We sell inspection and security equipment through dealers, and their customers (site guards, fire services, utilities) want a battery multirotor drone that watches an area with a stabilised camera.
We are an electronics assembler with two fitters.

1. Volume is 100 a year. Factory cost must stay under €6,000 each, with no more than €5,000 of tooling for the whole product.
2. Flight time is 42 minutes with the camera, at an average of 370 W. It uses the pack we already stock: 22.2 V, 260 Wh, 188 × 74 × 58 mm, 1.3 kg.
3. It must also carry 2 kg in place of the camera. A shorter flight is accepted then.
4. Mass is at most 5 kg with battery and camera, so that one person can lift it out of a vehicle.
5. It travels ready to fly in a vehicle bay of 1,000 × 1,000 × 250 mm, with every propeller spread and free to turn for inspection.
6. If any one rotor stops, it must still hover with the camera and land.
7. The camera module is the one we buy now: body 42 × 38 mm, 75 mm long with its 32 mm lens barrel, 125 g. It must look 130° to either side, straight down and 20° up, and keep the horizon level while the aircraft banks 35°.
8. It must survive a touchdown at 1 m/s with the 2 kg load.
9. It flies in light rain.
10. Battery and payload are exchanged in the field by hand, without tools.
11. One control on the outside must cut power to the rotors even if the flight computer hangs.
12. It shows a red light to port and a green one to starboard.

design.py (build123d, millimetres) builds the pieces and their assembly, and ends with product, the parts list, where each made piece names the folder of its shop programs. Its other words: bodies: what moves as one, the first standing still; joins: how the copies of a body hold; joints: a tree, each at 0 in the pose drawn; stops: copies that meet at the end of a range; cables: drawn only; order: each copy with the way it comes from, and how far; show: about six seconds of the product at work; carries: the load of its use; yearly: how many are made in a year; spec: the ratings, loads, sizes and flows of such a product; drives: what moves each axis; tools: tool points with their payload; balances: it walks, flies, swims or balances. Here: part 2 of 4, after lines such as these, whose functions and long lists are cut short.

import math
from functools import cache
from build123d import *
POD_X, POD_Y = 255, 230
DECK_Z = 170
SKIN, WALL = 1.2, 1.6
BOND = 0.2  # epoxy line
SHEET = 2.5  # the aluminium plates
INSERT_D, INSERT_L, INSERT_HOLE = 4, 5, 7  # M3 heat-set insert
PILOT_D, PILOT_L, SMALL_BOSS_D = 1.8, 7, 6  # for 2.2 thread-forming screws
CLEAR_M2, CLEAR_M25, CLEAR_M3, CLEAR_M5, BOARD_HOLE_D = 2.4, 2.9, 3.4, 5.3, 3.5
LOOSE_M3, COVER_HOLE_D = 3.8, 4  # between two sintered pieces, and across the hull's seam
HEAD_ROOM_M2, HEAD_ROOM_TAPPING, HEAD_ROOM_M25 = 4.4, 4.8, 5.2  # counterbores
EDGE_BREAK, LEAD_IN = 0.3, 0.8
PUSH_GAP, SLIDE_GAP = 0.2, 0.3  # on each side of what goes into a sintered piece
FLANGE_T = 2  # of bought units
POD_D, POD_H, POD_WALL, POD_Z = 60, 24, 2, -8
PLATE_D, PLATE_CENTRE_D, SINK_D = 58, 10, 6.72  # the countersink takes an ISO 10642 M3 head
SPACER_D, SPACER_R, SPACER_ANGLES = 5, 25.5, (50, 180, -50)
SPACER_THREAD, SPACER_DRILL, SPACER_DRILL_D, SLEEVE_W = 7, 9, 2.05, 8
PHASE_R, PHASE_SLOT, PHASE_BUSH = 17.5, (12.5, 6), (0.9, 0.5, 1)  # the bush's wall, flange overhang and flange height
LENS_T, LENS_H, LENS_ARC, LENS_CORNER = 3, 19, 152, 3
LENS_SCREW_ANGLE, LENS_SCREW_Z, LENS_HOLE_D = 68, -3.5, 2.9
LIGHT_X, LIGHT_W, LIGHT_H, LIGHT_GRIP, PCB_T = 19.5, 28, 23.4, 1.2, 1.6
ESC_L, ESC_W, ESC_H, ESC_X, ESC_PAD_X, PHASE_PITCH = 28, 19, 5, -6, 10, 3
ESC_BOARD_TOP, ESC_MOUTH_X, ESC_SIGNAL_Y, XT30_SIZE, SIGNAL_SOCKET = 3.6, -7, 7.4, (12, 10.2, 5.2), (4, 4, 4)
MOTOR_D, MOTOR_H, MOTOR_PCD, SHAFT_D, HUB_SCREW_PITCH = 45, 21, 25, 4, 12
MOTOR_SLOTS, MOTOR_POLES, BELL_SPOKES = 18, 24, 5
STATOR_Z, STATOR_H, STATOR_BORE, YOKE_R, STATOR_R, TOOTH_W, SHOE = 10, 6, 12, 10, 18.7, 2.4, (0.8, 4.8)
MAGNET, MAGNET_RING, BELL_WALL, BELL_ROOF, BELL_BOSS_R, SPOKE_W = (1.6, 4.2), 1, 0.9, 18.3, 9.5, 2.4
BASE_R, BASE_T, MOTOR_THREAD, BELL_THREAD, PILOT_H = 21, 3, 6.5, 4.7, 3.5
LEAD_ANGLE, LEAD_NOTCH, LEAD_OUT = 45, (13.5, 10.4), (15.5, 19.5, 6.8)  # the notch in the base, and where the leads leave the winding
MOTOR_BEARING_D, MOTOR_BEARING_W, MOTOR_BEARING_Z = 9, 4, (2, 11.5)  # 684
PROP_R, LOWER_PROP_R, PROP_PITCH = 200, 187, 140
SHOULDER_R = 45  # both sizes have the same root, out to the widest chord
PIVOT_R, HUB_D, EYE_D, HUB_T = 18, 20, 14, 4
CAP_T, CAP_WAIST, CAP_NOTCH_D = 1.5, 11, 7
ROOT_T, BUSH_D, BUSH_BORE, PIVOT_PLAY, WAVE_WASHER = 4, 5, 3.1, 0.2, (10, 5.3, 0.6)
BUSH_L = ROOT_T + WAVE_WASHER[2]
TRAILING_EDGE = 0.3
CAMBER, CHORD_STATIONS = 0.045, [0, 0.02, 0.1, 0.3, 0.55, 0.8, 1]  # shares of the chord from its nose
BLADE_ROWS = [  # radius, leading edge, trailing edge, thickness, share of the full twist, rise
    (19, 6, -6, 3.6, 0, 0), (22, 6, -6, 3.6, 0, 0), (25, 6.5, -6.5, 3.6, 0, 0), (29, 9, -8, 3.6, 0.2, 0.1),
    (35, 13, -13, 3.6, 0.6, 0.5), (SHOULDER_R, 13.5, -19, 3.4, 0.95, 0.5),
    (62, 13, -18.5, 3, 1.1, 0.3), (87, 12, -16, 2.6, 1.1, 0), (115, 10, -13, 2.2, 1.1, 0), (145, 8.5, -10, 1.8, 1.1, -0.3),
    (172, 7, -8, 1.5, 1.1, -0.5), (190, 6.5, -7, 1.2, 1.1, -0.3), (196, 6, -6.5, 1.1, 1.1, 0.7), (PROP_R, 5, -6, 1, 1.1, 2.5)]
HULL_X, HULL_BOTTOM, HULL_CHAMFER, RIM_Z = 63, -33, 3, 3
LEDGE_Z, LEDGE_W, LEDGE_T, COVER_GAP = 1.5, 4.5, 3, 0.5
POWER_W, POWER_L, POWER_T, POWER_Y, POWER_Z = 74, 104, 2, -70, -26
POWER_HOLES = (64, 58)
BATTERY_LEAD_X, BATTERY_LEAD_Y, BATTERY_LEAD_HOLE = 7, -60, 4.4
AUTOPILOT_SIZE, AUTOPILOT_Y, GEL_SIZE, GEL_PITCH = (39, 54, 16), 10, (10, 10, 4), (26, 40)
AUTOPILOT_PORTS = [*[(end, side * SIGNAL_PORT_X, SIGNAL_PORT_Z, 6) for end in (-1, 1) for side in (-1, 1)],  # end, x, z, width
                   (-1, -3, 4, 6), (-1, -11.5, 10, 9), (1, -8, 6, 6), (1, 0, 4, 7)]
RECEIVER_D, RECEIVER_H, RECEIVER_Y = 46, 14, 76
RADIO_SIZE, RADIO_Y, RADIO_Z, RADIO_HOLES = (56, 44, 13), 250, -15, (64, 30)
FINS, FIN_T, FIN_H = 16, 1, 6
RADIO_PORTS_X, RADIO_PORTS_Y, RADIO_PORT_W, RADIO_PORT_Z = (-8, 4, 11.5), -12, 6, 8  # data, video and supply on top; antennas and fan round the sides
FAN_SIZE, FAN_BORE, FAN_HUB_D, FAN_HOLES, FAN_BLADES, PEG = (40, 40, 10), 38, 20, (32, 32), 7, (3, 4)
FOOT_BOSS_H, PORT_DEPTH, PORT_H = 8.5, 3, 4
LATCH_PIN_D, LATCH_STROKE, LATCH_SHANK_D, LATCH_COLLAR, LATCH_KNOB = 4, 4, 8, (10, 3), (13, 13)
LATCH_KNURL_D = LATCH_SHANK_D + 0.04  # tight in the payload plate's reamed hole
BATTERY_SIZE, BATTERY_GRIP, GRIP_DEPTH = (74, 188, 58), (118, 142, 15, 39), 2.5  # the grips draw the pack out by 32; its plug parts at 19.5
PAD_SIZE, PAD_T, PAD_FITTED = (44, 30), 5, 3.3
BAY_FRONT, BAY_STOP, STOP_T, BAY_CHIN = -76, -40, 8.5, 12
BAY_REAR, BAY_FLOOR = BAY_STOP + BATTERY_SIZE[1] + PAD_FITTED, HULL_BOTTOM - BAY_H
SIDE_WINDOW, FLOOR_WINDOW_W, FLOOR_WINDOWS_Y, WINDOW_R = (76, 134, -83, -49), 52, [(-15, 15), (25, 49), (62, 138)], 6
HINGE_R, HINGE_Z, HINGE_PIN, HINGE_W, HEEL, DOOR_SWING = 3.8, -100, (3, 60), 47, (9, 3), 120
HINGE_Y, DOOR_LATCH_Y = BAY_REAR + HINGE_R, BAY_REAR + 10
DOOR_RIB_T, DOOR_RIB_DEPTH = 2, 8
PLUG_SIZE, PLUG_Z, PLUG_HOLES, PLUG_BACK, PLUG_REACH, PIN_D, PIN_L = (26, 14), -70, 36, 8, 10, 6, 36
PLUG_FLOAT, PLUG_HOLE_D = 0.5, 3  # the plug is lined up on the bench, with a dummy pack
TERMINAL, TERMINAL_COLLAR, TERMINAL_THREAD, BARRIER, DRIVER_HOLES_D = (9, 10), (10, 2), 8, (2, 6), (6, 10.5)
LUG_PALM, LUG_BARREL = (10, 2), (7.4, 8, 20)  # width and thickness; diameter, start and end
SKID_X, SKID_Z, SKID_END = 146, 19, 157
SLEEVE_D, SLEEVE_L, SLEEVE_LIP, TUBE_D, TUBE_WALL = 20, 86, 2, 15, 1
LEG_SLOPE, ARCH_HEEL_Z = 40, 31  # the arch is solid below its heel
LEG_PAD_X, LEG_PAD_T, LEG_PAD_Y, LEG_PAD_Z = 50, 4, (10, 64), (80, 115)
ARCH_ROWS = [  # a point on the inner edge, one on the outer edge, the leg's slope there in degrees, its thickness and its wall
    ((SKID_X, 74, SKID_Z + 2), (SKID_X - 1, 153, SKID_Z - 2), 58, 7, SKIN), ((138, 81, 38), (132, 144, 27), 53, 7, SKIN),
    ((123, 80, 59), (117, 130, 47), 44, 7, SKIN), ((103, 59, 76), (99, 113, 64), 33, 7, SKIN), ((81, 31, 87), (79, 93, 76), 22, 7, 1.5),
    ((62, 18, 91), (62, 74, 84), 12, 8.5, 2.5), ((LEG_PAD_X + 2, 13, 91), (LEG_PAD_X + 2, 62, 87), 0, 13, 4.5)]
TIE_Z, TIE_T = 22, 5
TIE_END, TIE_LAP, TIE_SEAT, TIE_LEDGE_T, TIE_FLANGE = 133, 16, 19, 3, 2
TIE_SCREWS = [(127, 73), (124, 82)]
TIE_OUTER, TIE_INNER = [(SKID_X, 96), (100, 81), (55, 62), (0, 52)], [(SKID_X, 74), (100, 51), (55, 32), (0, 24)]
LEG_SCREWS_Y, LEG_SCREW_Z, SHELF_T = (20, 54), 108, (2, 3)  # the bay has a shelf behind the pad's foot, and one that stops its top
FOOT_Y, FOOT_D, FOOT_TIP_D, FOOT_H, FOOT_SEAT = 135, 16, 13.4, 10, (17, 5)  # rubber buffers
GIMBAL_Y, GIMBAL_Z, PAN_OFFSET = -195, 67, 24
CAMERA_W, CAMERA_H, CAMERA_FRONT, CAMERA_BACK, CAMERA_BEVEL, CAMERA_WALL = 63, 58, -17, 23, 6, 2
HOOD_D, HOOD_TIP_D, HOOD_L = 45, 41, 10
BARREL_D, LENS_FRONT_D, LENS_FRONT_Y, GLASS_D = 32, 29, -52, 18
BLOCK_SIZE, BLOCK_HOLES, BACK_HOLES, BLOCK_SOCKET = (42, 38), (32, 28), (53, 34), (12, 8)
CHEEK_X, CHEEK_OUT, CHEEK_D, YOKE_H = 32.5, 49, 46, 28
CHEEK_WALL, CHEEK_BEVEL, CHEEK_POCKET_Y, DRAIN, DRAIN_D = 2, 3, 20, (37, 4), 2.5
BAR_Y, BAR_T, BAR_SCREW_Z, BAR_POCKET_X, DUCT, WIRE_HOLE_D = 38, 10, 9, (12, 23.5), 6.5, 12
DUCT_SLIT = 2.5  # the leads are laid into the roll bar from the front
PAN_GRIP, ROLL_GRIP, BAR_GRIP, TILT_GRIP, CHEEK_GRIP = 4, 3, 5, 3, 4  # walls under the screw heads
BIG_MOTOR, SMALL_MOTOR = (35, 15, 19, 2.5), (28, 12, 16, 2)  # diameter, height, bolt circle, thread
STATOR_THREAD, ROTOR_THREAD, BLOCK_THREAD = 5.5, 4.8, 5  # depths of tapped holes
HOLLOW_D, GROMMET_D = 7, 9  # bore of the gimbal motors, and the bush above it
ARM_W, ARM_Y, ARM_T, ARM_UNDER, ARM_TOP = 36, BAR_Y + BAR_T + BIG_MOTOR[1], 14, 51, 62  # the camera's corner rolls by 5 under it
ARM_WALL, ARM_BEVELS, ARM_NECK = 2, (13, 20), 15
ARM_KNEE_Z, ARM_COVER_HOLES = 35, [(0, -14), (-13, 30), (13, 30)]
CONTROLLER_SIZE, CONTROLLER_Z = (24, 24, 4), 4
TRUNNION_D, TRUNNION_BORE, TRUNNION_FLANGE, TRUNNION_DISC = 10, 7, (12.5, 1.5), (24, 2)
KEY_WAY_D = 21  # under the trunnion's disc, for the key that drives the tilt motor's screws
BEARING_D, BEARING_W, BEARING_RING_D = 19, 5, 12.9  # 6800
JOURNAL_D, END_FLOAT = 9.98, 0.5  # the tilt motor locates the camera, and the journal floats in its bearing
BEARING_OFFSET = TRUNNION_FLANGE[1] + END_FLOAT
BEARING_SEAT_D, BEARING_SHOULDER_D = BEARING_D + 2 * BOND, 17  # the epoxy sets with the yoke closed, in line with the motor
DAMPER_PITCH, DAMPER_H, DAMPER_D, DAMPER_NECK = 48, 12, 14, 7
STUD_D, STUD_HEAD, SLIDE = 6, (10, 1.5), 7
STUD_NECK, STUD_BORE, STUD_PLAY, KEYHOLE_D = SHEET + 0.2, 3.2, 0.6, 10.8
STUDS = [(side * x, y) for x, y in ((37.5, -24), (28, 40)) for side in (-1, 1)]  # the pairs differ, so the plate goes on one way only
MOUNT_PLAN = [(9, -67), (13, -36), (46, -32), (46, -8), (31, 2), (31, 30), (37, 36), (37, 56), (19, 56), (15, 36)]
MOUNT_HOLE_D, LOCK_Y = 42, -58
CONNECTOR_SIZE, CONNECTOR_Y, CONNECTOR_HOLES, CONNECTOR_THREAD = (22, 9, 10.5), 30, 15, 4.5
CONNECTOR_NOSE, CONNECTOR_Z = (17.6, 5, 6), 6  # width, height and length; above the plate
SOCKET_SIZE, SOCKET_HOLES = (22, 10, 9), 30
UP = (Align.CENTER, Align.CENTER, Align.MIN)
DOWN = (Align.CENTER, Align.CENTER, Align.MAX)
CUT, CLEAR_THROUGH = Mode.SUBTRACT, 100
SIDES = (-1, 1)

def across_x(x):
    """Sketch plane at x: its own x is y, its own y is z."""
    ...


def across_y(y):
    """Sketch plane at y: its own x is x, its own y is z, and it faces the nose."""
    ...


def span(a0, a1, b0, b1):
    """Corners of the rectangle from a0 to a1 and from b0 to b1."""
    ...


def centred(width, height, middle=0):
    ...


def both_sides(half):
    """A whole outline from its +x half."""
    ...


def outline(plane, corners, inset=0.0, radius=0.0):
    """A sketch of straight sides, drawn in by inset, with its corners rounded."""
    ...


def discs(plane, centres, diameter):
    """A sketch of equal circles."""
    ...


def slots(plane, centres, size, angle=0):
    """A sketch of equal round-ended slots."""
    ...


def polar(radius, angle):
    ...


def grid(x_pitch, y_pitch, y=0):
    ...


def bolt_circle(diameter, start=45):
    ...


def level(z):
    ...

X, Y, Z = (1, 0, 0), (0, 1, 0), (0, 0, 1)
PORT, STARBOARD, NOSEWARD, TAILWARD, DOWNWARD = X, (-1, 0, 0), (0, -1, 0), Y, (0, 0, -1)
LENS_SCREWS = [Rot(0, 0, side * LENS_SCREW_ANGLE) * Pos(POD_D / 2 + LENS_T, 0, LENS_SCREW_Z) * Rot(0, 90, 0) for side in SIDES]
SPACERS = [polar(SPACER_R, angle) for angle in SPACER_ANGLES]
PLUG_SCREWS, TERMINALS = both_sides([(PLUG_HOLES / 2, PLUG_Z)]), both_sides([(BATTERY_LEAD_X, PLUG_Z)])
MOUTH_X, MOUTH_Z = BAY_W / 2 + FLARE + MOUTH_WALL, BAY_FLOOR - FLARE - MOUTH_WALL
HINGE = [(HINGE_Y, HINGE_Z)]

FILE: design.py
def make_battery_door():
    """Drops open until its heel meets the bay's collar. Pushed shut, its plunger rides along the hull and springs into a hole there."""
    top, latch, holder = HULL_BOTTOM - COVER_GAP, [(0, DOOR_LATCH_Y)], SHEET + LATCH_COLLAR[1]
    shoulder, half = HINGE_Z + HINGE_R + COVER_GAP, HINGE_W / 2
    leaf = both_sides([(half, HINGE_Z), (half, shoulder), (MOUTH_X, shoulder), (MOUTH_X, top)])
    lip = both_sides([(half, BAY_REAR), (half, BAY_REAR + DOOR_RIB_DEPTH), (LATCH_KNOB[0] / 2, DOOR_LATCH_Y + LATCH_KNOB[0] / 2)])
    with BuildSketch(across_x(0)) as heel:
        with Locations(Pos(*HINGE[0]) * Rot(0, 0, DOOR_SWING) * Pos(0, MOUTH_Z - HINGE_Z)):
            Rectangle(*HEEL, align=Align.MAX)
    with BuildPart() as door:
        extrude(outline(across_y(BAY_REAR), leaf), -WALL)
        extrude(discs(across_x(0), HINGE, 2 * HINGE_R), half, both=True)
        extrude(heel.sketch, half / 2, both=True)
        for side in SIDES:
            extrude(outline(across_x(side * half), [(BAY_REAR, HINGE_Z), (HINGE_Y, HINGE_Z), (BAY_REAR + DOOR_RIB_DEPTH, shoulder + DOOR_RIB_DEPTH),
                                                    (BAY_REAR + DOOR_RIB_DEPTH, top), (BAY_REAR, top)]), -side * DOOR_RIB_T)
        extrude(outline(level(top), lip), -holder)
        extrude(discs(across_x(0), HINGE, HINGE_PIN[0] + 2 * PUSH_GAP), half, both=True, mode=CUT)
        extrude(discs(level(top), latch, LATCH_SHANK_D + BOND), -holder, mode=CUT)
        extrude(discs(level(top - SHEET), latch, LATCH_COLLAR[0] + BOND), -holder, mode=CUT)
    return door.part


def make_battery_pad():
    """Foam on the door, squeezed by a third, which keeps the battery against its end stop with about 40 N."""
    with BuildPart() as pad:
        extrude(outline(Plane.XY, centred(*PAD_SIZE), radius=4), PAD_T)
    return pad.part


def arch_section(row, hollow=False):
    """A rounded section of a leg, square to its curve, or of its hollow."""
    inner, outer, slope, thickness, wall = row
    chord, (inward, upward), inset = Vector(outer) - Vector(inner), polar(1, slope), wall * hollow
    normal = chord.cross(Vector(upward, 0, inward)).normalized()
    plane = Plane(origin=Vector(inner) + chord / 2, x_dir=chord, z_dir=normal)
    return outline(plane, centred(chord.length - 2 * inset, thickness - 2 * inset), radius=thickness / 2 - 0.5 - inset)


def tie_plan(z, inset=0.0):
    """The tie from skid to skid, seen from above."""
    with BuildSketch(level(z)) as plan:
        with BuildLine():
            halves = [[(x, y + way * inset) for x, y in half] for half, way in ((TIE_OUTER, -1), (TIE_INNER, 1))]
            edges = [Spline(*half, *[(-x, y) for x, y in half[-2::-1]]) for half in halves]
            for end in (0, 1):
                Line(edges[0] @ end, edges[1] @ end)
        make_face()
    return plan.sketch


@cache
def make_leg():
    """Rear port or front starboard leg: a hollow arch, which flares into its pad on the bay, and a sleeve on the skid. Its own x is its chord."""
    skid, foot = [(SKID_X, SKID_Z)], [(SKID_X, FOOT_Y)]
    with BuildPart() as hollow:
        loft([arch_section(row, hollow=True) for row in ARCH_ROWS])
        split(bisect_by=level(ARCH_HEEL_Z), keep=Keep.TOP)
    with BuildPart() as leg:
        extrude(discs(across_y(SKID_END), skid, SLEEVE_D), SLEEVE_L)
        chamfer(leg.edges().filter_by(GeomType.CIRCLE), 1)
        # the stub that the tie butts on, and the ledge under it
        extrude(tie_plan(TIE_Z + TIE_T), TIE_Z + TIE_T - TIE_SEAT + TIE_LEDGE_T, dir=DOWNWARD)
        split(bisect_by=across_x(TIE_END - TIE_LAP), keep=Keep.TOP)
        extrude(outline(across_x(TIE_END + BOND), span(0, SKID_END, TIE_SEAT, TIE_Z + TIE_T)), -SKID_X, mode=CUT)
        extrude(discs(level(TIE_SEAT), TIE_SCREWS, LOOSE_M3), -TIE_LEDGE_T, mode=CUT)
        loft([arch_section(row) for row in ARCH_ROWS])
        extrude(outline(across_x(LEG_PAD_X), span(*LEG_PAD_Y, *LEG_PAD_Z), radius=2), LEG_PAD_T)
        # the hollow opens through the pad, which lets the powder out
        add(hollow.part, mode=CUT)
        extrude(arch_section(ARCH_ROWS[-1], hollow=True), LEG_PAD_T, dir=STARBOARD, mode=CUT)
        extrude(discs(across_x(LEG_PAD_X), [(y, LEG_SCREW_Z) for y in LEG_SCREWS_Y], LOOSE_M3), LEG_PAD_T, mode=CUT)
        extrude(discs(level(FOOT_H), foot, FOOT_SEAT[0]), FOOT_SEAT[1])
        extrude(discs(level(FOOT_H), foot, FOOT_SEAT[0]), -FOOT_H, mode=CUT)
        # the skid tube stops on a lip at the sleeve's outer end
        extrude(discs(across_y(SKID_END - SLEEVE_LIP), skid, TUBE_D + 2 * BOND), SLEEVE_L, mode=CUT)
        extrude(discs(across_y(SKID_END), skid, TUBE_D - 2 * SLEEVE_LIP), SLEEVE_LIP, mode=CUT)
    with BuildPart() as lying:
        add(leg.part, rotation=(0, -LEG_SLOPE, 0))
    return lying.part


def make_mirrored_leg():
    """Front port or rear starboard leg."""
    with BuildPart() as leg:
        add(mirror(make_leg(), about=Plane.YZ, mode=Mode.PRIVATE))
    return leg.part


def make_leg_tie():
    """Keeps a pair of legs from spreading; its underside is a channel."""
    with BuildPart() as channel:
        extrude(tie_plan(TIE_Z, TIE_FLANGE), TIE_T - WALL, dir=Z)
        extrude(outline(level(TIE_SEAT), centred(2 * TIE_END, 2 * SKID_END)), TIE_Z - TIE_SEAT)
        Box(2 * (TIE_END - TIE_LAP), 2 * SKID_END, 2 * DECK_Z, mode=Mode.INTERSECT)
    with BuildPart() as tie:
        extrude(tie_plan(TIE_SEAT), TIE_Z + TIE_T - TIE_SEAT, dir=Z)
        Box(2 * TIE_END, 2 * SKID_END, 2 * DECK_Z, mode=Mode.INTERSECT)
        add(channel.part, mode=CUT)
        extrude(discs(level(TIE_SEAT), both_sides(TIE_SCREWS), INSERT_D), INSERT_HOLE, mode=CUT)
    return tie.part


# ---------------------------------------------------------------- pods

MOTOR_HOLES = bolt_circle(MOTOR_PCD, 0)


def make_motor_plate():
    """Carries a motor on its outer face (z = SHEET) and cools a speed controller on its inner one."""
    with BuildPart() as plate:
        Cylinder(PLATE_D / 2, SHEET, align=UP)
        extrude(discs(Plane.XY, SPACERS, CLEAR_M25), SHEET, mode=CUT)
        extrude(discs(Plane.XY, [(0, 0)], PLATE_CENTRE_D), SHEET, mode=CUT)
        for side in SIDES:
            extrude(slots(Plane.XY, [polar(PHASE_R, side * 45)], PHASE_SLOT, 90 + side * 45), SHEET, mode=CUT)
        with Locations(*[Pos(x, y, 0) * Rot(180, 0, 0) for x, y in MOTOR_HOLES]):
            CounterSinkHole(CLEAR_M3 / 2, SINK_D / 2, counter_sink_angle=90)
    return plate.part


def make_pod_spacer():
    """Tapped M2.5 at each end."""
    with BuildPart() as spacer:
        Cylinder(SPACER_D / 2, POD_H, align=UP)
        chamfer(spacer.edges().filter_by(GeomType.CIRCLE), EDGE_BREAK)
        with Locations(Pos(0, 0, POD_H), Rot(180, 0, 0)):
            Hole(2.5 / 2, SPACER_THREAD)
            Hole(SPACER_DRILL_D / 2, SPACER_DRILL)
    return spacer.part


def make_light_lens():
    with BuildPart() as lens:
        revolve(outline(Plane.XZ.rotated((0, 0, -LENS_ARC / 2)), span(POD_D / 2, POD_D / 2 + LENS_T, -LENS_H / 2, LENS_H / 2)), Axis.Z, LENS_ARC)
        fillet(lens.edges().filter_by(GeomType.LINE).filter_by(lambda e: abs(e.length - LENS_T) < 0.01), LENS_CORNER)
        with Locations(*LENS_SCREWS):
            Cylinder(LENS_HOLE_D / 2, 3 * LENS_T, mode=CUT)
    return lens.part


def make_light_board():
    with BuildPart() as board:
        Box(LIGHT_W, LIGHT_H, PCB_T, align=UP)
    return board.part


def make_power_board():
    with BuildPart() as board:
        extrude(outline(Plane.XY, centred(POWER_W, POWER_L)), POWER_T)
        extrude(discs(Plane.XY, grid(*POWER_HOLES), BOARD_HOLE_D), POWER_T, mode=CUT)
        extrude(discs(Plane.XY, both_sides([(BATTERY_LEAD_X, BATTERY_LEAD_Y - POWER_Y)]), BATTERY_LEAD_HOLE), POWER_T, mode=CUT)
    return board.part


# ---------------------------------------------------------------- rotor motor (bought)

def turned(profile):
    """A solid of revolution about z from (radius, z) corners."""
    with BuildPart() as part:
        revolve(outline(Plane.XZ, profile), Axis.Z)
    return part.part


HUB_SCREWS = [(0, side * HUB_SCREW_PITCH / 2) for side in SIDES]
BELL_R, BEARINGS_TOP = MOTOR_D / 2, MOTOR_BEARING_Z[1] + MOTOR_BEARING_W


def make_motor_base():
    """A flange with a notch for the leads, and the tube that holds the stator outside and both bearings inside."""
    seat, stem, low, high = MOTOR_BEARING_D / 2, STATOR_BORE / 2, MOTOR_BEARING_Z[0] + MOTOR_BEARING_W, MOTOR_BEARING_Z[1]
    with BuildPart() as base:
        add(turned([(seat, 0), (BASE_R, 0), (BASE_R, BASE_T), (stem + 2, BASE_T), (stem + 2, STATOR_Z), (stem, STATOR_Z), (stem, BEARINGS_TOP), (seat, BEARINGS_TOP)]))
        add(turned(span(seat - 0.7, seat, low, high)))
        extrude(discs(Plane.XY, MOTOR_HOLES, SMALL_BOSS_D), MOTOR_THREAD)
        extrude(discs(Plane.XY, MOTOR_HOLES, 3), MOTOR_THREAD, mode=CUT)
        notch = span(LEAD_NOTCH[0], MOTOR_D, -LEAD_NOTCH[1] / 2, LEAD_NOTCH[1] / 2)
        extrude(Rot(0, 0, LEAD_ANGLE) * outline(Plane.XY, notch, radius=2), BASE_T, mode=CUT)
    return base.part


def make_motor_stator():
    with BuildPart() as stator:
        with BuildSketch(level(STATOR_Z)):
            Circle(YOKE_R)
            with PolarLocations(STATOR_R / 2, MOTOR_SLOTS):
                Rectangle(STATOR_R - SHOE[0], TOOTH_W)
            with PolarLocations(STATOR_R - SHOE[0] / 2, MOTOR_SLOTS):
                Rectangle(*SHOE)
            Circle(STATOR_BORE / 2, mode=CUT)
        extrude(amount=STATOR_H)
    return stator.part


def make_motor_winding():
    """A coil that fills the slots beside each tooth, the ring of leads that joins the coils, and the sleeved ends of the three phases."""
    middle, start, end = STATOR_Z + STATOR_H / 2, YOKE_R + 1, STATOR_R - SHOE[0] - 0.2
    with BuildPart() as coil:
        loft([slots(across_x(r), [(0, middle)], (STATOR_H + 4, 0.92 * 2 * math.pi * r / MOTOR_SLOTS), 90) for r in (start, end)])
        extrude(outline(across_x(0), centred(TOOTH_W, STATOR_H, middle)), STATOR_R, mode=CUT)
    with BuildPart() as winding:
        add(turned(span(YOKE_R + 0.2, start + 0.6, STATOR_Z - 1.4, STATOR_Z - 0.4)))
        with PolarLocations(0, MOTOR_SLOTS):
            add(coil.part)
        ends = span(*LEAD_OUT[:2], -1.5 * PHASE_PITCH, 1.5 * PHASE_PITCH)
        extrude(Rot(0, 0, LEAD_ANGLE) * outline(level(LEAD_OUT[2]), ends, radius=1), STATOR_Z - 1 - LEAD_OUT[2])
    return winding.part


def make_motor_magnets():
    """On their steel ring."""
    outside = BELL_R - BELL_WALL
    with BuildPart() as magnets:
        with BuildSketch(level(STATOR_Z - 0.5)):
            Circle(outside)
            Circle(outside - MAGNET_RING, mode=CUT)
            with PolarLocations(STATOR_R + 0.5 + MAGNET[0] / 2, MOTOR_POLES):
                Rectangle(*MAGNET)
        extrude(amount=STATOR_H + 1)
    return magnets.part


def make_motor_bell():
    bore, boss, inside, crown = SHAFT_D / 2, MOTOR_H - BELL_THREAD, BELL_R - BELL_WALL, BELL_ROOF + 1
    with BuildSketch(level(BELL_ROOF)) as window:
        Polygon((0, 0), polar(MOTOR_D, -180 / BELL_SPOKES), polar(MOTOR_D, 180 / BELL_SPOKES), align=None)
        offset(amount=-SPOKE_W / 2, kind=Kind.INTERSECTION)
        Circle(inside - 0.7, mode=Mode.INTERSECT)
        Circle(BELL_BOSS_R + 1, mode=CUT)
        fillet(window.vertices(), 2)
    with BuildPart() as bell:
        add(turned([(bore, boss), (BELL_BOSS_R, boss), (BELL_BOSS_R, BELL_ROOF), (inside, BELL_ROOF), (inside, BASE_T + 1), (BELL_R, BASE_T + 1),
                    (BELL_R, crown - 0.6), (BELL_R - 0.6, crown), (BELL_BOSS_R, crown), (BELL_BOSS_R - 0.5, MOTOR_H), (bore, MOTOR_H)]))
        for k in range(BELL_SPOKES):
            extrude(Rot(0, 0, 360 * k / BELL_SPOKES) * window.sketch, MOTOR_H, mode=CUT)
        extrude(discs(level(MOTOR_H), HUB_SCREWS, 3), -BELL_THREAD, mode=CUT)
    return bell.part


def make_motor_shaft():
    """With its retaining ring and thrust collar; its end is the propeller's pilot."""
    r, collar, low, tip = SHAFT_D / 2, 2.8, MOTOR_BEARING_Z[0], MOTOR_H + PILOT_H
    with BuildPart() as shaft:
        add(turned([(0, 0.5), (r, 0.5), (r, MOTOR_H), (r - 0.02, MOTOR_H), (r - 0.02, tip - EDGE_BREAK), (r - EDGE_BREAK, tip), (0, tip)]))
        for z in (low - 0.5, BEARINGS_TOP):
            add(turned(span(0, collar, z, z + 0.5)))
    return shaft.part


def ring(outside, bore, height):
    with BuildPart() as part:
        Cylinder(outside / 2, height, align=UP)
        Cylinder(bore / 2, height, align=UP, mode=CUT)
    return part.part


# ---------------------------------------------------------------- propeller

PIVOTS = [(side * PIVOT_R, 0) for side in SIDES]


def make_propeller_hub():
    """Sits on the motor's pilot; the pivots are tapped M3."""
    lean = 90 - math.degrees(math.asin((HUB_D - EYE_D) / 2 / PIVOT_R))
    (ax, ay), (bx, by) = polar(HUB_D / 2, lean), polar(EYE_D / 2, lean)
    with BuildPart() as hub:
        with BuildSketch():
            with BuildLine():
                top = RadiusArc((0, HUB_D / 2), (ax, ay), HUB_D / 2)
                flank = Line(top @ 1, (PIVOT_R + bx, by))
                RadiusArc(flank @ 1, (PIVOT_R + EYE_D / 2, 0), EYE_D / 2)
                mirror(about=Plane.XZ)
                mirror(about=Plane.YZ)
            make_face()
        extrude(amount=HUB_T, dir=Z)
        for centres, diameter in (([(0, 0)], SHAFT_D), (HUB_SCREWS, CLEAR_M3), (PIVOTS, 3)):
            extrude(discs(Plane.XY, centres, diameter), HUB_T, mode=CUT)
    return hub.part


def make_hub_cap():
    """Ties the two pivots together. Its notches pass the hub screws, so a propeller is changed whole."""
    with BuildPart() as cap:
        with BuildSketch() as plan:
            Rectangle(2 * PIVOT_R, CAP_WAIST)
            with Locations(*PIVOTS):
                Circle(EYE_D / 2)
            fillet(plan.vertices().filter_by(lambda v: abs(v.X) < PIVOT_R and abs(v.Y) > 1), 6)
            with Locations(*PIVOTS):
                Circle(CLEAR_M3 / 2, mode=CUT)
            with Locations(*HUB_SCREWS):
                Circle(CAP_NOTCH_D / 2, mode=CUT)
        extrude(amount=CAP_T)
    return cap.part


def make_pivot_bush():
    """Sets the gap between hub and cap, so that the wave washer alone holds the blade."""
    with BuildPart() as bush:
        Cylinder(BUSH_D / 2, BUSH_L, align=UP)
        chamfer(bush.edges().filter_by(GeomType.CIRCLE), EDGE_BREAK)
        Hole(BUSH_BORE / 2)
    return bush.part


def blade_section(row):
    """A cambered aerofoil with a round nose; toward the root it fills out to a flat oval."""
    radius, lead, trail, thick, twist, rise = row
    slope = math.tan(twist * math.atan(PROP_PITCH / (2 * math.pi * radius)))
    flat, points = 1 - min(1, 2 * twist), []
    tail = TRAILING_EDGE + flat * (thick / 2 - TRAILING_EDGE)
    round_it = [*[(s, 1) for s in CHORD_STATIONS[:0:-1]], *[(s, -1) for s in CHORD_STATIONS]]
    for s, side in round_it:
        y = lead + s * (trail - lead)
        full = (1 - flat) * 2.6 * math.sqrt(s) * (1 - s) + flat * 2 * math.sqrt(s * (1 - s))
        half = (tail * s + (thick - tail / 2) * full) / 2
        camber = CAMBER * (lead - trail) * twist * 4 * s * (1 - s)
        points.append(Vector(radius - PIVOT_R, y, rise + slope * y + camber + side * half))
    skin = Edge.make_spline(points, parameters=[1 - side * math.sqrt(s) for s, side in round_it])
    return Face(Wire([skin, Edge.make_line(skin @ 1, skin @ 0)]))


@cache
def make_anticlockwise_blade(tip_r):
    """Turns anticlockwise, seen from above. Its origin is the middle of its pivot."""
    share = (tip_r - SHOULDER_R) / (PROP_R - SHOULDER_R)
    sections = [blade_section((min(r, SHOULDER_R + share * (r - SHOULDER_R)), *shape)) for r, *shape in BLADE_ROWS]
    with BuildPart() as blade:
        loft(sections)
        Cylinder(EYE_D / 2, ROOT_T)
        Cylinder((BUSH_D + PIVOT_PLAY) / 2, 2 * ROOT_T, mode=CUT)
    return blade.part


def make_clockwise_blade(tip_r):
    """Turns clockwise."""
    with BuildPart() as blade:
        add(mirror(make_anticlockwise_blade(tip_r), about=Plane.XZ, mode=Mode.PRIVATE))
    return blade.part


# ---------------------------------------------------------------- gimbal

DAMPERS = grid(DAMPER_PITCH, DAMPER_PITCH)
BAR_SCREWS = [(BAR_Y + BAR_T / 2, side * BAR_SCREW_Z) for side in SIDES]
ARM_BACK, POCKET_Z = ARM_Y + ARM_T, YOKE_H / 2 - CHEEK_WALL
TILT_SEAT, BEARING_X = CAMERA_W / 2 + SMALL_MOTOR[1], CAMERA_W / 2 + BEARING_OFFSET
CHEEK_DUCT = span(0, CHEEK_POCKET_Y + 1, -DUCT / 2, DUCT / 2)
PAN_SEAT = DECK_Z + HULL_BOTTOM + DAMPER_H - BIG_MOTOR[1] - GIMBAL_Z
CONNECTOR_SCREWS = both_sides([(CONNECTOR_HOLES / 2, CONNECTOR_Y)])


def make_payload_plate():
    """Goes up over four studs and slides toward the tail, which mates its plug and lets its plunger spring into the hull."""
    with BuildPart() as plate:
        extrude(outline(Plane.XY, both_sides(MOUNT_PLAN), radius=4), SHEET)
        for centres, diameter in (([(0, 0)], MOUNT_HOLE_D), (DAMPERS, DAMPER_NECK), ([(0, LOCK_Y)], LATCH_SHANK_D), (CONNECTOR_SCREWS, CLEAR_M2),
                                  ([(x, y + SLIDE) for x, y in STUDS], KEYHOLE_D)):
            extrude(discs(Plane.XY, centres, diameter), SHEET, mode=CUT)
        extrude(slots(Plane.XY, [(x, y + SLIDE / 2) for x, y in STUDS], (SLIDE + STUD_D + STUD_PLAY, STUD_D + STUD_PLAY), 90), SHEET, mode=CUT)
    return plate.part


def make_payload_stud():
    head_d, head_t = STUD_HEAD
    with BuildPart() as stud:
        Cylinder(STUD_D / 2, STUD_NECK, align=UP)
        extrude(discs(level(STUD_NECK), [(0, 0)], head_d), head_t)
        chamfer(stud.faces().sort_by(Axis.Z)[-1].edges(), EDGE_BREAK)
        Hole(STUD_BORE / 2)
    return stud.part


def make_damper_carrier():
    with BuildPart() as carrier:
        with BuildSketch() as plan:
            for angle in (45, -45):
                SlotCenterToCenter(DAMPER_PITCH * math.sqrt(2), DAMPER_D, rotation=angle)
            Circle(BIG_MOTOR[0] / 2)
            fillet(plan.vertices().filter_by(lambda v: math.hypot(v.X, v.Y) < BIG_MOTOR[0] / 2 + 1 and min(abs(v.X), abs(v.Y)) > 1), 3)
        extrude(amount=SHEET)
        for centres, diameter in (([(0, 0)], GROMMET_D), (DAMPERS, DAMPER_NECK), (bolt_circle(BIG_MOTOR[2]), CLEAR_M25)):
            extrude(discs(Plane.XY, centres, diameter), SHEET, mode=CUT)
    return carrier.part


def make_damper():
    """A hollow rubber ball with a neck and a head at each end."""
    neck, ball = DAMPER_NECK / 2, DAMPER_D / 2
    with BuildPart() as damper:
        with BuildSketch(Plane.XZ):
            with BuildLine():
                Polyline((5, DAMPER_H), (neck, DAMPER_H), (neck, DAMPER_H + SHEET), (5, DAMPER_H + SHEET), (4.2, DAMPER_H + SHEET + 1.5), (2, DAMPER_H + SHEET + 1.5), (2, DAMPER_H - 1))
                ThreePointArc((2, DAMPER_H - 1), (ball - 1.5, DAMPER_H / 2), (2, 1))
                Polyline((2, 1), (2, -SHEET - 1.5), (4.2, -SHEET - 1.5), (5, -SHEET), (neck, -SHEET), (neck, 0), (5, 0))
                ThreePointArc((5, 0), (ball, DAMPER_H / 2), (5, DAMPER_H))
            make_face()
        revolve(axis=Axis.Z)
    return damper.part


def arm_side(inset=0.0):
    """The pan arm seen from the side: down from the pan motor, and round behind the roll motor."""
    r = ARM_W / 2
    corners = [(ARM_Y, -r), (ARM_BACK, -r), (ARM_BACK, ARM_KNEE_Z), (ARM_BACK - ARM_BEVELS[1], ARM_TOP),
               (PAN_OFFSET - r, ARM_TOP), (PAN_OFFSET - r, ARM_UNDER), (ARM_Y - ARM_BEVELS[0], ARM_UNDER), (ARM_Y, ARM_KNEE_Z - ARM_WALL)]
    return outline(across_x(0), corners, inset)


def arm_end(y, inset=0.0):
    """The pan arm's leg seen from behind, up to its knee."""
    with BuildSketch(across_y(y)) as sketch:
        Circle(ARM_W / 2 - inset)
        Rectangle(ARM_W - 2 * inset, ARM_KNEE_Z - inset, align=(Align.CENTER, Align.MIN))
    return sketch.sketch


def make_pan_arm():
    r, pan = ARM_W / 2, [(0, PAN_OFFSET)]
    pan_screws = [(x, PAN_OFFSET + y) for x, y in bolt_circle(BIG_MOTOR[2])]
    with BuildPart() as room:
        extrude(arm_side(ARM_WALL), r - ARM_WALL, both=True)
        extrude(outline(level(ARM_KNEE_Z - 2 * ARM_WALL), span(-r, r, PAN_OFFSET + ARM_NECK, ARM_BACK)), ARM_TOP, mode=Mode.INTERSECT)
        extrude(arm_end(ARM_BACK, ARM_WALL), ARM_T - ROLL_GRIP)
        extrude(discs(across_y(ARM_BACK), ARM_COVER_HOLES, SMALL_BOSS_D + WALL), ARM_T, mode=CUT)
    with BuildPart() as arm:
        extrude(arm_side(), r, both=True)
        # both ends are rounded about their motors
        extrude(slots(level(-r), [(0, PAN_OFFSET - r + CLEAR_THROUGH / 2)], (CLEAR_THROUGH, ARM_W), 90), CLEAR_THROUGH, mode=Mode.INTERSECT)
        extrude(slots(across_y(0), [(0, CLEAR_THROUGH / 2 - r)], (CLEAR_THROUGH, ARM_W), 90), -CLEAR_THROUGH, mode=Mode.INTERSECT)
        extrude(discs(level(ARM_TOP), pan, BIG_MOTOR[0]), PAN_SEAT - ARM_TOP)
        add(room.part, mode=CUT)
        # wire ways
        floor, end = ARM_UNDER + ARM_WALL, PAN_OFFSET + ARM_NECK + 1
        extrude(discs(level(PAN_SEAT), pan, WIRE_HOLE_D), floor - PAN_SEAT, mode=CUT)
        duct = [(PAN_OFFSET, floor), (end, floor), (end, ARM_TOP - ARM_WALL), (PAN_OFFSET, PAN_SEAT - 1)]
        extrude(outline(across_x(0), duct), DUCT / 2, both=True, mode=CUT)
        extrude(discs(across_y(ARM_Y), [(0, 0)], WIRE_HOLE_D), -ROLL_GRIP, mode=CUT)
        # screws
        extrude(discs(level(PAN_SEAT), pan_screws, CLEAR_M25), -PAN_GRIP, mode=CUT)
        extrude(discs(level(PAN_SEAT - PAN_GRIP), pan_screws, HEAD_ROOM_M25), ARM_UNDER - PAN_SEAT, mode=CUT)
        extrude(discs(across_y(ARM_Y), bolt_circle(BIG_MOTOR[2]), CLEAR_M25), -ROLL_GRIP, mode=CUT)
        extrude(discs(across_y(ARM_BACK), ARM_COVER_HOLES, PILOT_D), PILOT_L, mode=CUT)
    return arm.part


def make_arm_cover():
    with BuildPart() as cover:
        extrude(arm_end(0), -WALL)
        extrude(discs(Plane.XZ, ARM_COVER_HOLES, CLEAR_M2), -WALL, mode=CUT)
    return cover.part

def make_roll_bar():
    """The back of the yoke. A duct, slit along its front, leads from the roll motor's bore to each cheek."""
    section = span(BAR_Y, BAR_Y + BAR_T, -YOKE_H / 2, YOKE_H / 2)
    duct = [(BAR_Y + BAR_T / 2, 0)]
    with BuildPart() as bar:
        extrude(outline(across_x(0), section), CHEEK_X, both=True)
        extrude(discs(across_y(BAR_Y + BAR_T), [(0, 0)], BIG_MOTOR[0]), BAR_GRIP + 1)
        for side in SIDES:
            extrude(outline(across_y(BAR_Y), span(side * BAR_POCKET_X[0], side * BAR_POCKET_X[1], -POCKET_Z, POCKET_Z), radius=2), CHEEK_WALL - BAR_T, mode=CUT)
            extrude(discs(across_x(side * CHEEK_X), BAR_SCREWS, PILOT_D), -side * PILOT_L, mode=CUT)
        extrude(discs(across_x(0), duct, DUCT), CHEEK_X, both=True, mode=CUT)
        extrude(outline(across_y(BAR_Y), centred(2 * CHEEK_X, DUCT_SLIT)), -BAR_T / 2, mode=CUT)
        extrude(discs(across_y(BAR_Y), [(0, 0)], WIRE_HOLE_D - 1), -BAR_T, mode=CUT)
        extrude(discs(across_y(BAR_Y), bolt_circle(BIG_MOTOR[2]), CLEAR_M25), -BAR_T, mode=CUT)
        extrude(discs(across_y(BAR_Y), bolt_circle(BIG_MOTOR[2]), HEAD_ROOM_M25), BAR_GRIP - BAR_T, mode=CUT)
    return bar.part


def cheek(side):
    """One arm of the yoke with its conical head, hollow toward the camera."""
    back, inner, outer = BAR_Y + BAR_T, side * CHEEK_X, side * CHEEK_OUT
    knee = BAR_Y - 2 * CHEEK_WALL
    plan = [(inner, 0), (outer, 0), (outer, knee), (side * (CHEEK_OUT - CHEEK_BEVEL), back), (inner, back)]
    with BuildPart() as arm:
        extrude(outline(Plane.XY, plan), YOKE_H / 2, both=True)
        loft([discs(across_x(inner), [(0, 0)], CHEEK_D), discs(across_x(outer), [(0, 0)], YOKE_H + 1)])
        extrude(outline(across_x(inner), span(CHEEK_POCKET_Y, knee, -POCKET_Z, POCKET_Z), radius=2), side * (CHEEK_OUT - CHEEK_X - CHEEK_WALL), mode=CUT)
        extrude(outline(across_x(inner), span(knee - 1, back - WALL, -DUCT / 2, DUCT / 2)), side * (TILT_SEAT - CHEEK_X), mode=CUT)
        extrude(discs(across_x(inner), BAR_SCREWS, CLEAR_M2), side * CHEEK_GRIP, mode=CUT)
        extrude(discs(across_x(inner + side * CHEEK_GRIP), BAR_SCREWS, HEAD_ROOM_TAPPING), outer - inner, mode=CUT)
        extrude(discs(across_y(0), [(side * DRAIN[0], DRAIN[1])], DRAIN_D), CHEEK_D, mode=CUT)
    return arm.part


def make_motor_cheek():
    with BuildPart() as arm:
        add(cheek(1))
        extrude(discs(across_x(CHEEK_X), [(0, 0)], SMALL_MOTOR[0] + 4 * SLIDE_GAP), TILT_SEAT - CHEEK_X, mode=CUT)
        extrude(outline(across_x(CHEEK_X), CHEEK_DUCT), TILT_SEAT - CHEEK_X, mode=CUT)
        extrude(discs(across_x(TILT_SEAT), bolt_circle(SMALL_MOTOR[2]), CLEAR_M2), TILT_GRIP, mode=CUT)
        extrude(discs(across_x(TILT_SEAT + TILT_GRIP), bolt_circle(SMALL_MOTOR[2]), HEAD_ROOM_M2), CHEEK_OUT - TILT_SEAT, mode=CUT)
    return arm.part


def make_bearing_cheek():
    shoulder, floor = BEARING_X + BEARING_W, CHEEK_OUT - CHEEK_WALL
    with BuildPart() as arm:
        add(cheek(-1))
        extrude(discs(across_x(-CHEEK_X), [(0, 0)], BEARING_SEAT_D), CHEEK_X - shoulder, mode=CUT)
        extrude(discs(across_x(-CHEEK_X), [(0, 0)], BEARING_SHOULDER_D), CHEEK_X - floor, mode=CUT)
        extrude(outline(across_x(-floor), CHEEK_DUCT), floor - shoulder - WALL, mode=CUT)
    return arm.part


def camera_side(inset=0.0):
    """The camera housing seen from the side; the bevels let it tilt inside the yoke."""
    top = CAMERA_H / 2
    upper = [(CAMERA_FRONT, top), (CAMERA_BACK - CAMERA_BEVEL, top), (CAMERA_BACK, top - CAMERA_BEVEL)]
    return outline(across_x(0), [*upper, *[(y, -z) for y, z in reversed(upper)]], inset)


BACK_SIZE = (CAMERA_W, CAMERA_H - 2 * CAMERA_BEVEL)


def make_camera_housing():
    inner = CAMERA_W / 2 - CAMERA_WALL
    with BuildPart() as room:
        extrude(camera_side(CAMERA_WALL), inner, both=True)
        extrude(outline(across_y(CAMERA_BACK), centred(*BACK_SIZE), CAMERA_WALL), CAMERA_WALL + 1)
        for x, z in grid(*BACK_HOLES):
            extrude(slots(across_y(CAMERA_BACK), [(x + math.copysign(SMALL_BOSS_D / 4, x), z)], (1.5 * SMALL_BOSS_D, SMALL_BOSS_D)), PILOT_L + CAMERA_WALL, mode=CUT)
        extrude(discs(across_x(-inner), [(0, 0)], TRUNNION_DISC[0] + 2 * CAMERA_WALL), TRUNNION_DISC[1], mode=CUT)
    with BuildPart() as housing:
        extrude(camera_side(), CAMERA_W / 2, both=True)
        fillet(housing.faces().sort_by(Axis.Y)[0].edges(), 1)
        loft([discs(across_y(CAMERA_FRONT), [(0, 0)], HOOD_D), discs(across_y(CAMERA_FRONT - HOOD_L), [(0, 0)], HOOD_TIP_D)])
        add(room.part, mode=CUT)
        extrude(discs(across_y(0), [(0, 0)], BARREL_D + 2 * PUSH_GAP), -LENS_FRONT_Y, mode=CUT)
        extrude(discs(across_y(CAMERA_BACK), grid(*BACK_HOLES), PILOT_D), PILOT_L, mode=CUT)
        extrude(discs(across_x(0), bolt_circle(SMALL_MOTOR[2]), CLEAR_M2), CAMERA_W / 2, mode=CUT)
        # opposite the tilt motor: a way for the key, which the trunnion's disc then closes
        extrude(discs(across_x(0), [(0, 0)], KEY_WAY_D), -CAMERA_W / 2, mode=CUT)
        extrude(discs(across_x(-CAMERA_W / 2), [(0, 0)], TRUNNION_DISC[0] + BOND), TRUNNION_DISC[1], mode=CUT)
    return housing.part


def make_camera_back():
    """Closes the housing, and carries and cools the camera block."""
    with BuildPart() as back:
        extrude(outline(Plane.XY, centred(*BACK_SIZE), radius=2), SHEET)
        extrude(discs(Plane.XY, [*grid(*BACK_HOLES), *grid(*BLOCK_HOLES)], CLEAR_M2), SHEET, mode=CUT)
    return back.part


def make_trunnion():
    """Its disc, at z < 0, is bonded into the camera housing; the camera's leads pass through it with their plugs on."""
    flange_d, flange_t = TRUNNION_FLANGE
    with BuildPart() as trunnion:
        Cylinder(TRUNNION_DISC[0] / 2, TRUNNION_DISC[1], align=DOWN)
        Cylinder(JOURNAL_D / 2, BEARING_OFFSET + BEARING_W, align=UP)
        ends = trunnion.faces().sort_by(Axis.Z)
        chamfer([*ends[0].edges(), *ends[-1].edges()], EDGE_BREAK)
        Cylinder(flange_d / 2, flange_t, align=UP)
        Hole(TRUNNION_BORE / 2)
    return trunnion.part


def gimbal_stator(diameter, height, circle, thread):
    """The half of a flat hollow-shaft motor that holds windings, bearings and angle sensor."""
    r, foot = diameter / 2, 0.4 * height
    with BuildPart() as stator:
        add(turned([(HOLLOW_D / 2 + 1.1, 0), (r, 0), (r, foot), (r - 2.2, foot), (r - 2.2, height - 5), (HOLLOW_D / 2 + 1.1, height - 5)]))
        extrude(discs(Plane.XY, bolt_circle(circle), thread), STATOR_THREAD, mode=CUT)
    return stator.part


def gimbal_rotor(diameter, height, circle, thread):
    r, foot, bore = diameter / 2, 0.4 * height + 0.4, HOLLOW_D / 2
    with BuildPart() as rotor:
        add(turned([(bore, 0.5), (bore + 1.05, 0.5), (bore + 1.05, height - ROTOR_THREAD), (r - 2, height - ROTOR_THREAD), (r - 2, foot),
                    (r, foot), (r, height - 1.5), (r - 1.5, height), (bore, height)]))
        extrude(discs(level(height), bolt_circle(circle), thread), -ROTOR_THREAD, mode=CUT)
    return rotor.part


def make_camera_block():
    """Sensor, processor and zoom lens, with its sockets toward the trunnion; z points along the view, from the tilt axis."""
    r, tip, front = BARREL_D / 2, LENS_FRONT_D / 2, -LENS_FRONT_Y
    with BuildPart() as block:
        extrude(outline(level(-CAMERA_BACK), centred(*BLOCK_SIZE), radius=2), CAMERA_BACK + 10)
        add(turned([(0, 10), (r, 10), (r, 32), (r - 1, 32), (r - 1, 33), (r, 33), (r, 37), (r - 1, 38), (tip - 1.5, 38), (tip - 1.5, 41), (tip, 41), (tip, 45), (tip - 0.7, 45),
                    (tip - 0.7, 46), (tip, 46), (tip, front - 0.7), (tip - 0.7, front), (tip - 2, front), (GLASS_D / 2, front - 3), (GLASS_D / 2, front - 5), (0, front - 5)]))
        extrude(outline(across_x(-BLOCK_SIZE[0] / 2), centred(*BLOCK_SOCKET)), -PORT_DEPTH)
        extrude(discs(level(-CAMERA_BACK), grid(*BLOCK_HOLES), 2), BLOCK_THREAD, mode=CUT)
    return block.part


def make_camera_glass():
    seat = -LENS_FRONT_Y - 5
    with BuildPart() as glass:
        with BuildSketch(Plane.XZ):
            with BuildLine():
                Polyline((0, seat + 3.5), (0, seat), (GLASS_D / 2, seat), (GLASS_D / 2, seat + 1.5))
                TangentArc((0, seat + 3.5), (GLASS_D / 2, seat + 1.5), tangent=(1, 0))
            make_face()
        revolve(axis=Axis.Z)
    return glass.part


# ---------------------------------------------------------------- other bought parts

def case(size, radius=1.0):
    with BuildPart() as part:
        extrude(outline(Plane.XY, centred(*size[:2]), radius=radius), size[2])
    return part.part


def ports(size, sockets):
    """The shrouds of a unit's keyed sockets, each given as its end of the unit, x, z and width."""
    with BuildPart() as shrouds:
        for end, x, z, width in sockets:
            mouth = outline(across_y(end * size[1] / 2), span(x - width / 2, x + width / 2, z - PORT_H / 2, z + PORT_H / 2))
            extrude(mouth, end * PORT_DEPTH)
    return shrouds.part


def flange(holes):
    """The foot of a unit, for small screws."""
    width, length = (2 * max(hole[k] for hole in holes) + SMALL_BOSS_D + 1 for k in (0, 1))
    with BuildPart() as foot:
        add(case((width, length, FLANGE_T), SMALL_BOSS_D / 2))
        extrude(discs(Plane.XY, holes, CLEAR_M2), FLANGE_T, mode=CUT)
    return foot.part


def make_autopilot():
    width, length, height = AUTOPILOT_SIZE
    with BuildPart() as autopilot:
        add(case((width, length - 2 * PORT_DEPTH, height), 1.5))
        chamfer(autopilot.faces().sort_by(Axis.Z)[-1].edges(), 1)
        add(ports(AUTOPILOT_SIZE, AUTOPILOT_PORTS))
    return autopilot.part


def make_radio():
    """Its fins hang over the fan, at z < 0."""
    width, length, height = RADIO_SIZE
    with BuildPart() as radio:
        add(case(RADIO_SIZE))
        with GridLocations((width - 2 - FIN_T) / (FINS - 1), 0, FINS, 1):
            Box(FIN_T, length, FIN_H, align=DOWN)
        add(flange(grid(*RADIO_HOLES)))
        with Locations(*[(x, RADIO_PORTS_Y, height) for x in RADIO_PORTS_X]):
            Box(RADIO_PORT_W, PORT_H, PORT_DEPTH, align=UP)
        extrude(discs(across_x(0), [(0, RADIO_PORT_Z)], PORT_H), width / 2 + PORT_DEPTH, both=True)
        extrude(outline(across_y(length / 2), centred(RADIO_PORT_W, PORT_H, RADIO_PORT_Z)), -PORT_DEPTH)
    return radio.part


def make_fan():
    height = FAN_SIZE[2]
    with BuildPart() as fan:
        add(case(FAN_SIZE, 3))
        extrude(discs(Plane.XY, [(0, 0)], FAN_BORE), height, mode=CUT)
        extrude(discs(Plane.XY, grid(*FAN_HOLES), CLEAR_M3), height, mode=CUT)
        extrude(discs(Plane.XY, [(0, 0)], FAN_HUB_D), height - 1)
        with PolarLocations(0, 2, angular_range=180):
            Box(FAN_BORE + 1, 2, 1.5, align=UP)
        with Locations((0, 0, height / 2 + 0.5)), PolarLocations((FAN_BORE + FAN_HUB_D) / 4 - 1, FAN_BLADES):
            Box((FAN_BORE - FAN_HUB_D) / 2, 7, 0.8, rotation=(40, 0, 0))
    return fan.part


def make_payload_socket():
    """Its origin is under its flange, and its mouth faces the nose."""
    mouth_z, (width, height, length) = CONNECTOR_Z - FOOT_BOSS_H, CONNECTOR_NOSE
    with BuildPart() as socket:
        add(Pos(0, 0, mouth_z - SOCKET_SIZE[2] / 2) * case(SOCKET_SIZE))
        add(flange(both_sides([(SOCKET_HOLES / 2, 0)])))
        extrude(outline(across_y(-SOCKET_SIZE[1] / 2), centred(width, height, mouth_z), -PUSH_GAP), -length, mode=CUT)
    return socket.part


def make_payload_plug():
    """Stands on the payload plate; the gimbal's leads plug into its top."""
    width, height, length = CONNECTOR_NOSE
    with BuildPart() as plug:
        add(Pos(0, CONNECTOR_Y) * case(CONNECTOR_SIZE))
        extrude(outline(across_y(CONNECTOR_Y + CONNECTOR_SIZE[1] / 2), centred(width, height, CONNECTOR_Z)), -length)
        chamfer(plug.faces().sort_by(Axis.Y)[-1].edges(), 1)
        extrude(discs(Plane.XY, CONNECTOR_SCREWS, 2), CONNECTOR_THREAD, mode=CUT)
    return plug.part


def make_latch_body():
    """Its collar bears on z = 0 from below, and its pin points up."""
    r, knurl, (collar_d, collar_t) = LATCH_SHANK_D / 2, LATCH_KNURL_D / 2, LATCH_COLLAR
    rod, chamber = LATCH_PIN_D / 2 - 0.45, LATCH_PIN_D / 2 + 0.8
    return turned([(chamber, SHEET), (chamber, -LATCH_STROKE), (rod, -LATCH_STROKE), (rod, -LATCH_KNOB[1]), (r, -LATCH_KNOB[1]), (r, -collar_t),
                   (collar_d / 2, -collar_t), (collar_d / 2, 0), (knurl, 0), (knurl, SHEET - EDGE_BREAK), (knurl - EDGE_BREAK, SHEET)])


def make_latch_pin():
    """Pin, rod and pull knob."""
    r, (knob_d, knob_h), top, tip, bore = LATCH_PIN_D / 2, LATCH_KNOB, -LATCH_COLLAR[1], SHEET + LATCH_STROKE, LATCH_SHANK_D / 2 + 0.1
    knob, floor = knob_d / 2, -knob_h - 0.5
    return turned([(0, tip), (r - LEAD_IN, tip), (r, tip - LEAD_IN), (r, SHEET), (r + 0.75, SHEET), (r + 0.75, 0), (r - 0.5, 0), (r - 0.5, floor), (bore, floor),
                   (bore, top), (knob - 1.3, top), (knob - 1.3, top - knob_h / 2), (knob, top - knob_h + 3), (knob, top - knob_h + 1), (knob - 1, top - knob_h), (0, top - knob_h)])


def make_speed_controller():
    """Heat spreader, six transistors and board; keyed sockets for power (XT30), signal and telemetry; the motor's solder tabs are at +x."""
    socket = (Align.MIN, Align.CENTER, Align.MIN)
    with BuildPart() as controller:
        add(case((ESC_L, ESC_W, 1)))
        with Locations((0, 0, 1)), GridLocations(8, 6.5, 3, 2):
            Box(6, 5, 1, align=UP)
        add(Pos(0, 0, ESC_BOARD_TOP - PCB_T) * case((ESC_L, ESC_W, PCB_T)))
        with Locations((ESC_MOUTH_X, 0, ESC_BOARD_TOP)):
            Box(*XT30_SIZE, align=socket)
            with GridLocations(0, 2 * ESC_SIGNAL_Y, 1, 2):
                Box(*SIGNAL_SOCKET, align=socket)
        with Locations((ESC_PAD_X, 0, ESC_BOARD_TOP)), GridLocations(0, PHASE_PITCH, 1, 3):
            Box(5, 2.4, ESC_H - ESC_BOARD_TOP, align=UP)
    return controller.part


def make_gimbal_controller():
    """Board, three motor drivers, and sockets in the middle and along the top."""
    width, length, height = CONTROLLER_SIZE
    with BuildPart() as controller:
        add(case((width, length, PCB_T)))
        with Locations((0, 3, PCB_T)), GridLocations(7, 0, 3, 1):
            Box(4, 4, 1, align=UP)
        with Locations((0, -CONTROLLER_Z, 0), (0, (length - PORT_H) / 2, 0)):
            Box(14, PORT_H, height, align=UP)
    return controller.part


def make_receiver():
    with BuildPart() as receiver:
        Cylinder(RECEIVER_D / 2, RECEIVER_H, align=UP)
        fillet(receiver.faces().sort_by(Axis.Z)[-1].edges(), 4)
    return receiver.part


def make_battery():
    """Its origin is the middle of its front lower edge. Finger and thumb reach its two grips through the bay's windows."""
    width, length, height = BATTERY_SIZE
    socket_z = PLUG_Z - BAY_FLOOR
    with BuildPart() as battery:
        extrude(outline(Plane.XZ, span(-width / 2, width / 2, 0, height), radius=4), -length)
        chamfer(battery.faces().sort_by(Axis.Y)[0].edges(), 1)
        extrude(outline(Plane.XZ, centred(*PLUG_SIZE, socket_z), -0.1), -PLUG_REACH, mode=CUT)
        extrude(discs(Plane.XZ, both_sides([(BATTERY_LEAD_X, socket_z)]), PIN_D), PLUG_BACK + STOP_T - PIN_L - 1, mode=CUT)
        for side in SIDES:
            extrude(outline(across_x(side * width / 2), span(*BATTERY_GRIP), radius=WINDOW_R), -side * GRIP_DEPTH, mode=CUT)
    return battery.part


def contact():
    """A pin with its terminal at the back, and the collar by which it is moulded in."""
    with BuildPart() as pin:
        for z, (diameter, length) in ((-PLUG_BACK, TERMINAL), (0, TERMINAL_COLLAR), (-PLUG_BACK, (PIN_D, PIN_L))):
            extrude(discs(level(z), [(0, 0)], diameter), length)
    return pin.part


def make_battery_plug():
    """z points into the battery, from the face that its flange bears on. A barrier stands between its two screw terminals."""
    with BuildPart() as plug:
        extrude(outline(level(-PLUG_BACK), centred(*PLUG_SIZE), radius=2), PLUG_BACK + STOP_T + PLUG_REACH - 0.5)
        chamfer(plug.faces().sort_by(Axis.Z)[-1].edges(), 1)
        extrude(outline(Plane.XY, centred(PLUG_HOLES + 8, PLUG_SIZE[1] + 2), radius=2), -FLANGE_T)
        extrude(outline(level(-PLUG_BACK), centred(BARRIER[0], PLUG_SIZE[1])), -BARRIER[1])
        extrude(discs(Plane.XY, [(x, 0) for x, _ in PLUG_SCREWS], PLUG_HOLE_D), -FLANGE_T, mode=CUT)
        add([Pos(x, 0, 0) * contact() for x, _ in TERMINALS], mode=CUT)
    return plug.part


def make_plug_pin():
    """Its back is tapped M5."""
    with BuildPart() as pin:
        add(contact())
        fillet(pin.faces().sort_by(Axis.Z)[-1].edges(), 1.5)
        extrude(discs(level(-PLUG_BACK), [(0, 0)], 5), TERMINAL_THREAD, mode=CUT)
    return pin.part


def make_lead_lug():
    """Its palm lies on z = 0, and its barrel points along y."""
    (width, thickness), (barrel_d, start, end) = LUG_PALM, LUG_BARREL
    axis = [(0, BAY_STOP - STOP_T - PLUG_BACK - BATTERY_LEAD_Y)]
    with BuildPart() as lug:
        extrude(slots(Plane.XY, [(0, start / 2)], (start + width, width), 90), thickness)
        extrude(discs(across_y(start), axis, barrel_d), start - end)
        extrude(discs(Plane.XY, [(0, 0)], CLEAR_M5), thickness, mode=CUT)
    return lug.part


def make_hinge_pin():
    """ISO 2338"""
    with BuildPart() as pin:
        Cylinder(HINGE_PIN[0] / 2, HINGE_PIN[1], align=UP)
        chamfer(pin.edges().filter_by(GeomType.CIRCLE), EDGE_BREAK)
    return pin.part


def screw(d, length, head, key):
    """A plain shank under the head's (radius, z) outline, with a hexagon socket."""
    top = max(z for _, z in head)
    with BuildPart() as part:
        add(turned([(0, -length), (0.38 * d, -length), (d / 2, 0.12 * d - length), *head, (0, top)]))
        with BuildSketch(level(top)):
            RegularPolygon(key / 2, 6, major_radius=False)
        extrude(amount=-0.4 * d, mode=CUT)
    return part.part


def button_screw(d, length):
    """ISO 7380"""
    r, h, key = {2.5: (2.35, 1.4, 1.5), 3: (2.85, 1.65, 2), 5: (4.75, 2.75, 3)}[d]
    return screw(d, length, [(d / 2, 0), (r, 0), (r, 0.15 * h), (0.9 * r, 0.42 * h), (0.68 * r, 0.78 * h), (0.45 * r, h)], key)


def cap_screw(d, length):
    """ISO 4762"""
    r = {2: 1.9, 2.5: 2.25, 3: 2.75}[d]
    return screw(d, length, [(d / 2, 0), (r, 0), (r, 0.9 * d), (r - 0.1 * d, d)], d - 0.5)


def sunk_screw(length):
    """ISO 10642 M3"""
    return screw(3, length, [(1.5, 1.5 - SINK_D / 2), (SINK_D / 2, 0)], 2)


def tapping_screw(length):
    """2.2 pan head with a cross recess"""
    with BuildPart() as part:
        add(turned([(0, -length), (0.2, -length), (1.1, 1.76 - length), (1.1, 0), (2.1, 0), (2.1, 1.05), (1.4, 1.8), (0, 1.8)]))
        with BuildSketch(level(1.8)):
            Rectangle(2.2, 0.5)
            Rectangle(0.5, 2.2)
        extrude(amount=-1, mode=CUT)
    return part.part


def make_insert():
    return turned(span(1.5, INSERT_D / 2, -INSERT_L, 0))


def make_grommet():
    bore, r = HOLLOW_D / 2 - 0.25, GROMMET_D / 2
    return turned([(bore, 0), (r, 0), (r, SHEET), (r + 1.5, SHEET), (r + 1.5, SHEET + 1), (bore + 0.8, SHEET + 1), (bore, SHEET)])


def make_phase_bush():
    """Lines the slot for a motor's wires; its flange lies inside the pod, at z < 0."""
    wall, overhang, height = PHASE_BUSH
    with BuildPart() as bush:
        extrude(slots(Plane.XY, [(0, 0)], PHASE_SLOT, 90), SHEET)
        extrude(slots(Plane.XY, [(0, 0)], [size + 2 * overhang for size in PHASE_SLOT], 90), -height)
        extrude(slots(Plane.XY, [(0, 0)], [size - 2 * wall for size in PHASE_SLOT], 90), SHEET, both=True, mode=CUT)
    return bush.part


def make_foot():
    return turned([(0, -FOOT_H), (FOOT_TIP_D / 2, -FOOT_H), (FOOT_D / 2, 0), (0, 0)])


# ---------------------------------------------------------------- places

def facing(point, way):
    """A place at the point whose z points that way."""
    return Plane(origin=point, z_dir=way, x_dir=Y if way[0] else X).location


DECK = Pos(0, 0, DECK_Z)
FLIP, HALF_TURN = Rot(180, 0, 0), Rot(0, 0, 180)
CORNERS = {"front starboard": (-1, -1), "front port": (1, -1), "rear starboard": (-1, 1), "rear port": (1, 1)}
PODS = [DECK * Pos(sx * POD_X, sy * POD_Y, POD_Z) * Rot(0, 0, math.degrees(math.atan2(sy, sx))) for sx, sy in CORNERS.values()]
PARKED = (130, 133, 48, 48, 48, 43, 136, 141)
# name, side, end, 1 above the pod or -1 below it, 1 if it turns anticlockwise seen from above
ROTORS = [(f"{name} {'upper' if up > 0 else 'lower'} rotor", sx, sy, up, up * sx * sy) for name, (sx, sy) in CORNERS.items() for up in (1, -1)]
OUTWARD = {1: Location(), -1: FLIP}
PLATES = [pod * OUTWARD[up] * Pos(0, 0, POD_H / 2) for pod in PODS for up in (1, -1)]
MOTORS = [plate * Pos(0, 0, SHEET) * Rot(0, 0, -LEAD_ANGLE * (1 + rotor[4])) for plate, rotor in zip(PLATES, ROTORS)]  # each notch lies over its bush
SPINNERS = [DECK * Pos(sx * POD_X, sy * POD_Y, POD_Z) * Rot(0, 0, angle) for (_, sx, sy, _, _), angle in zip(ROTORS, PARKED)]
BELLS = [spinner * OUTWARD[rotor[3]] * Pos(0, 0, POD_H / 2 + SHEET) for spinner, rotor in zip(SPINNERS, ROTORS)]
HUBS = [bell * Pos(0, 0, MOTOR_H) for bell in BELLS]
PIVOT_PLACES = [hub * Pos(x, y, HUB_T) for hub in HUBS for x, y in PIVOTS]
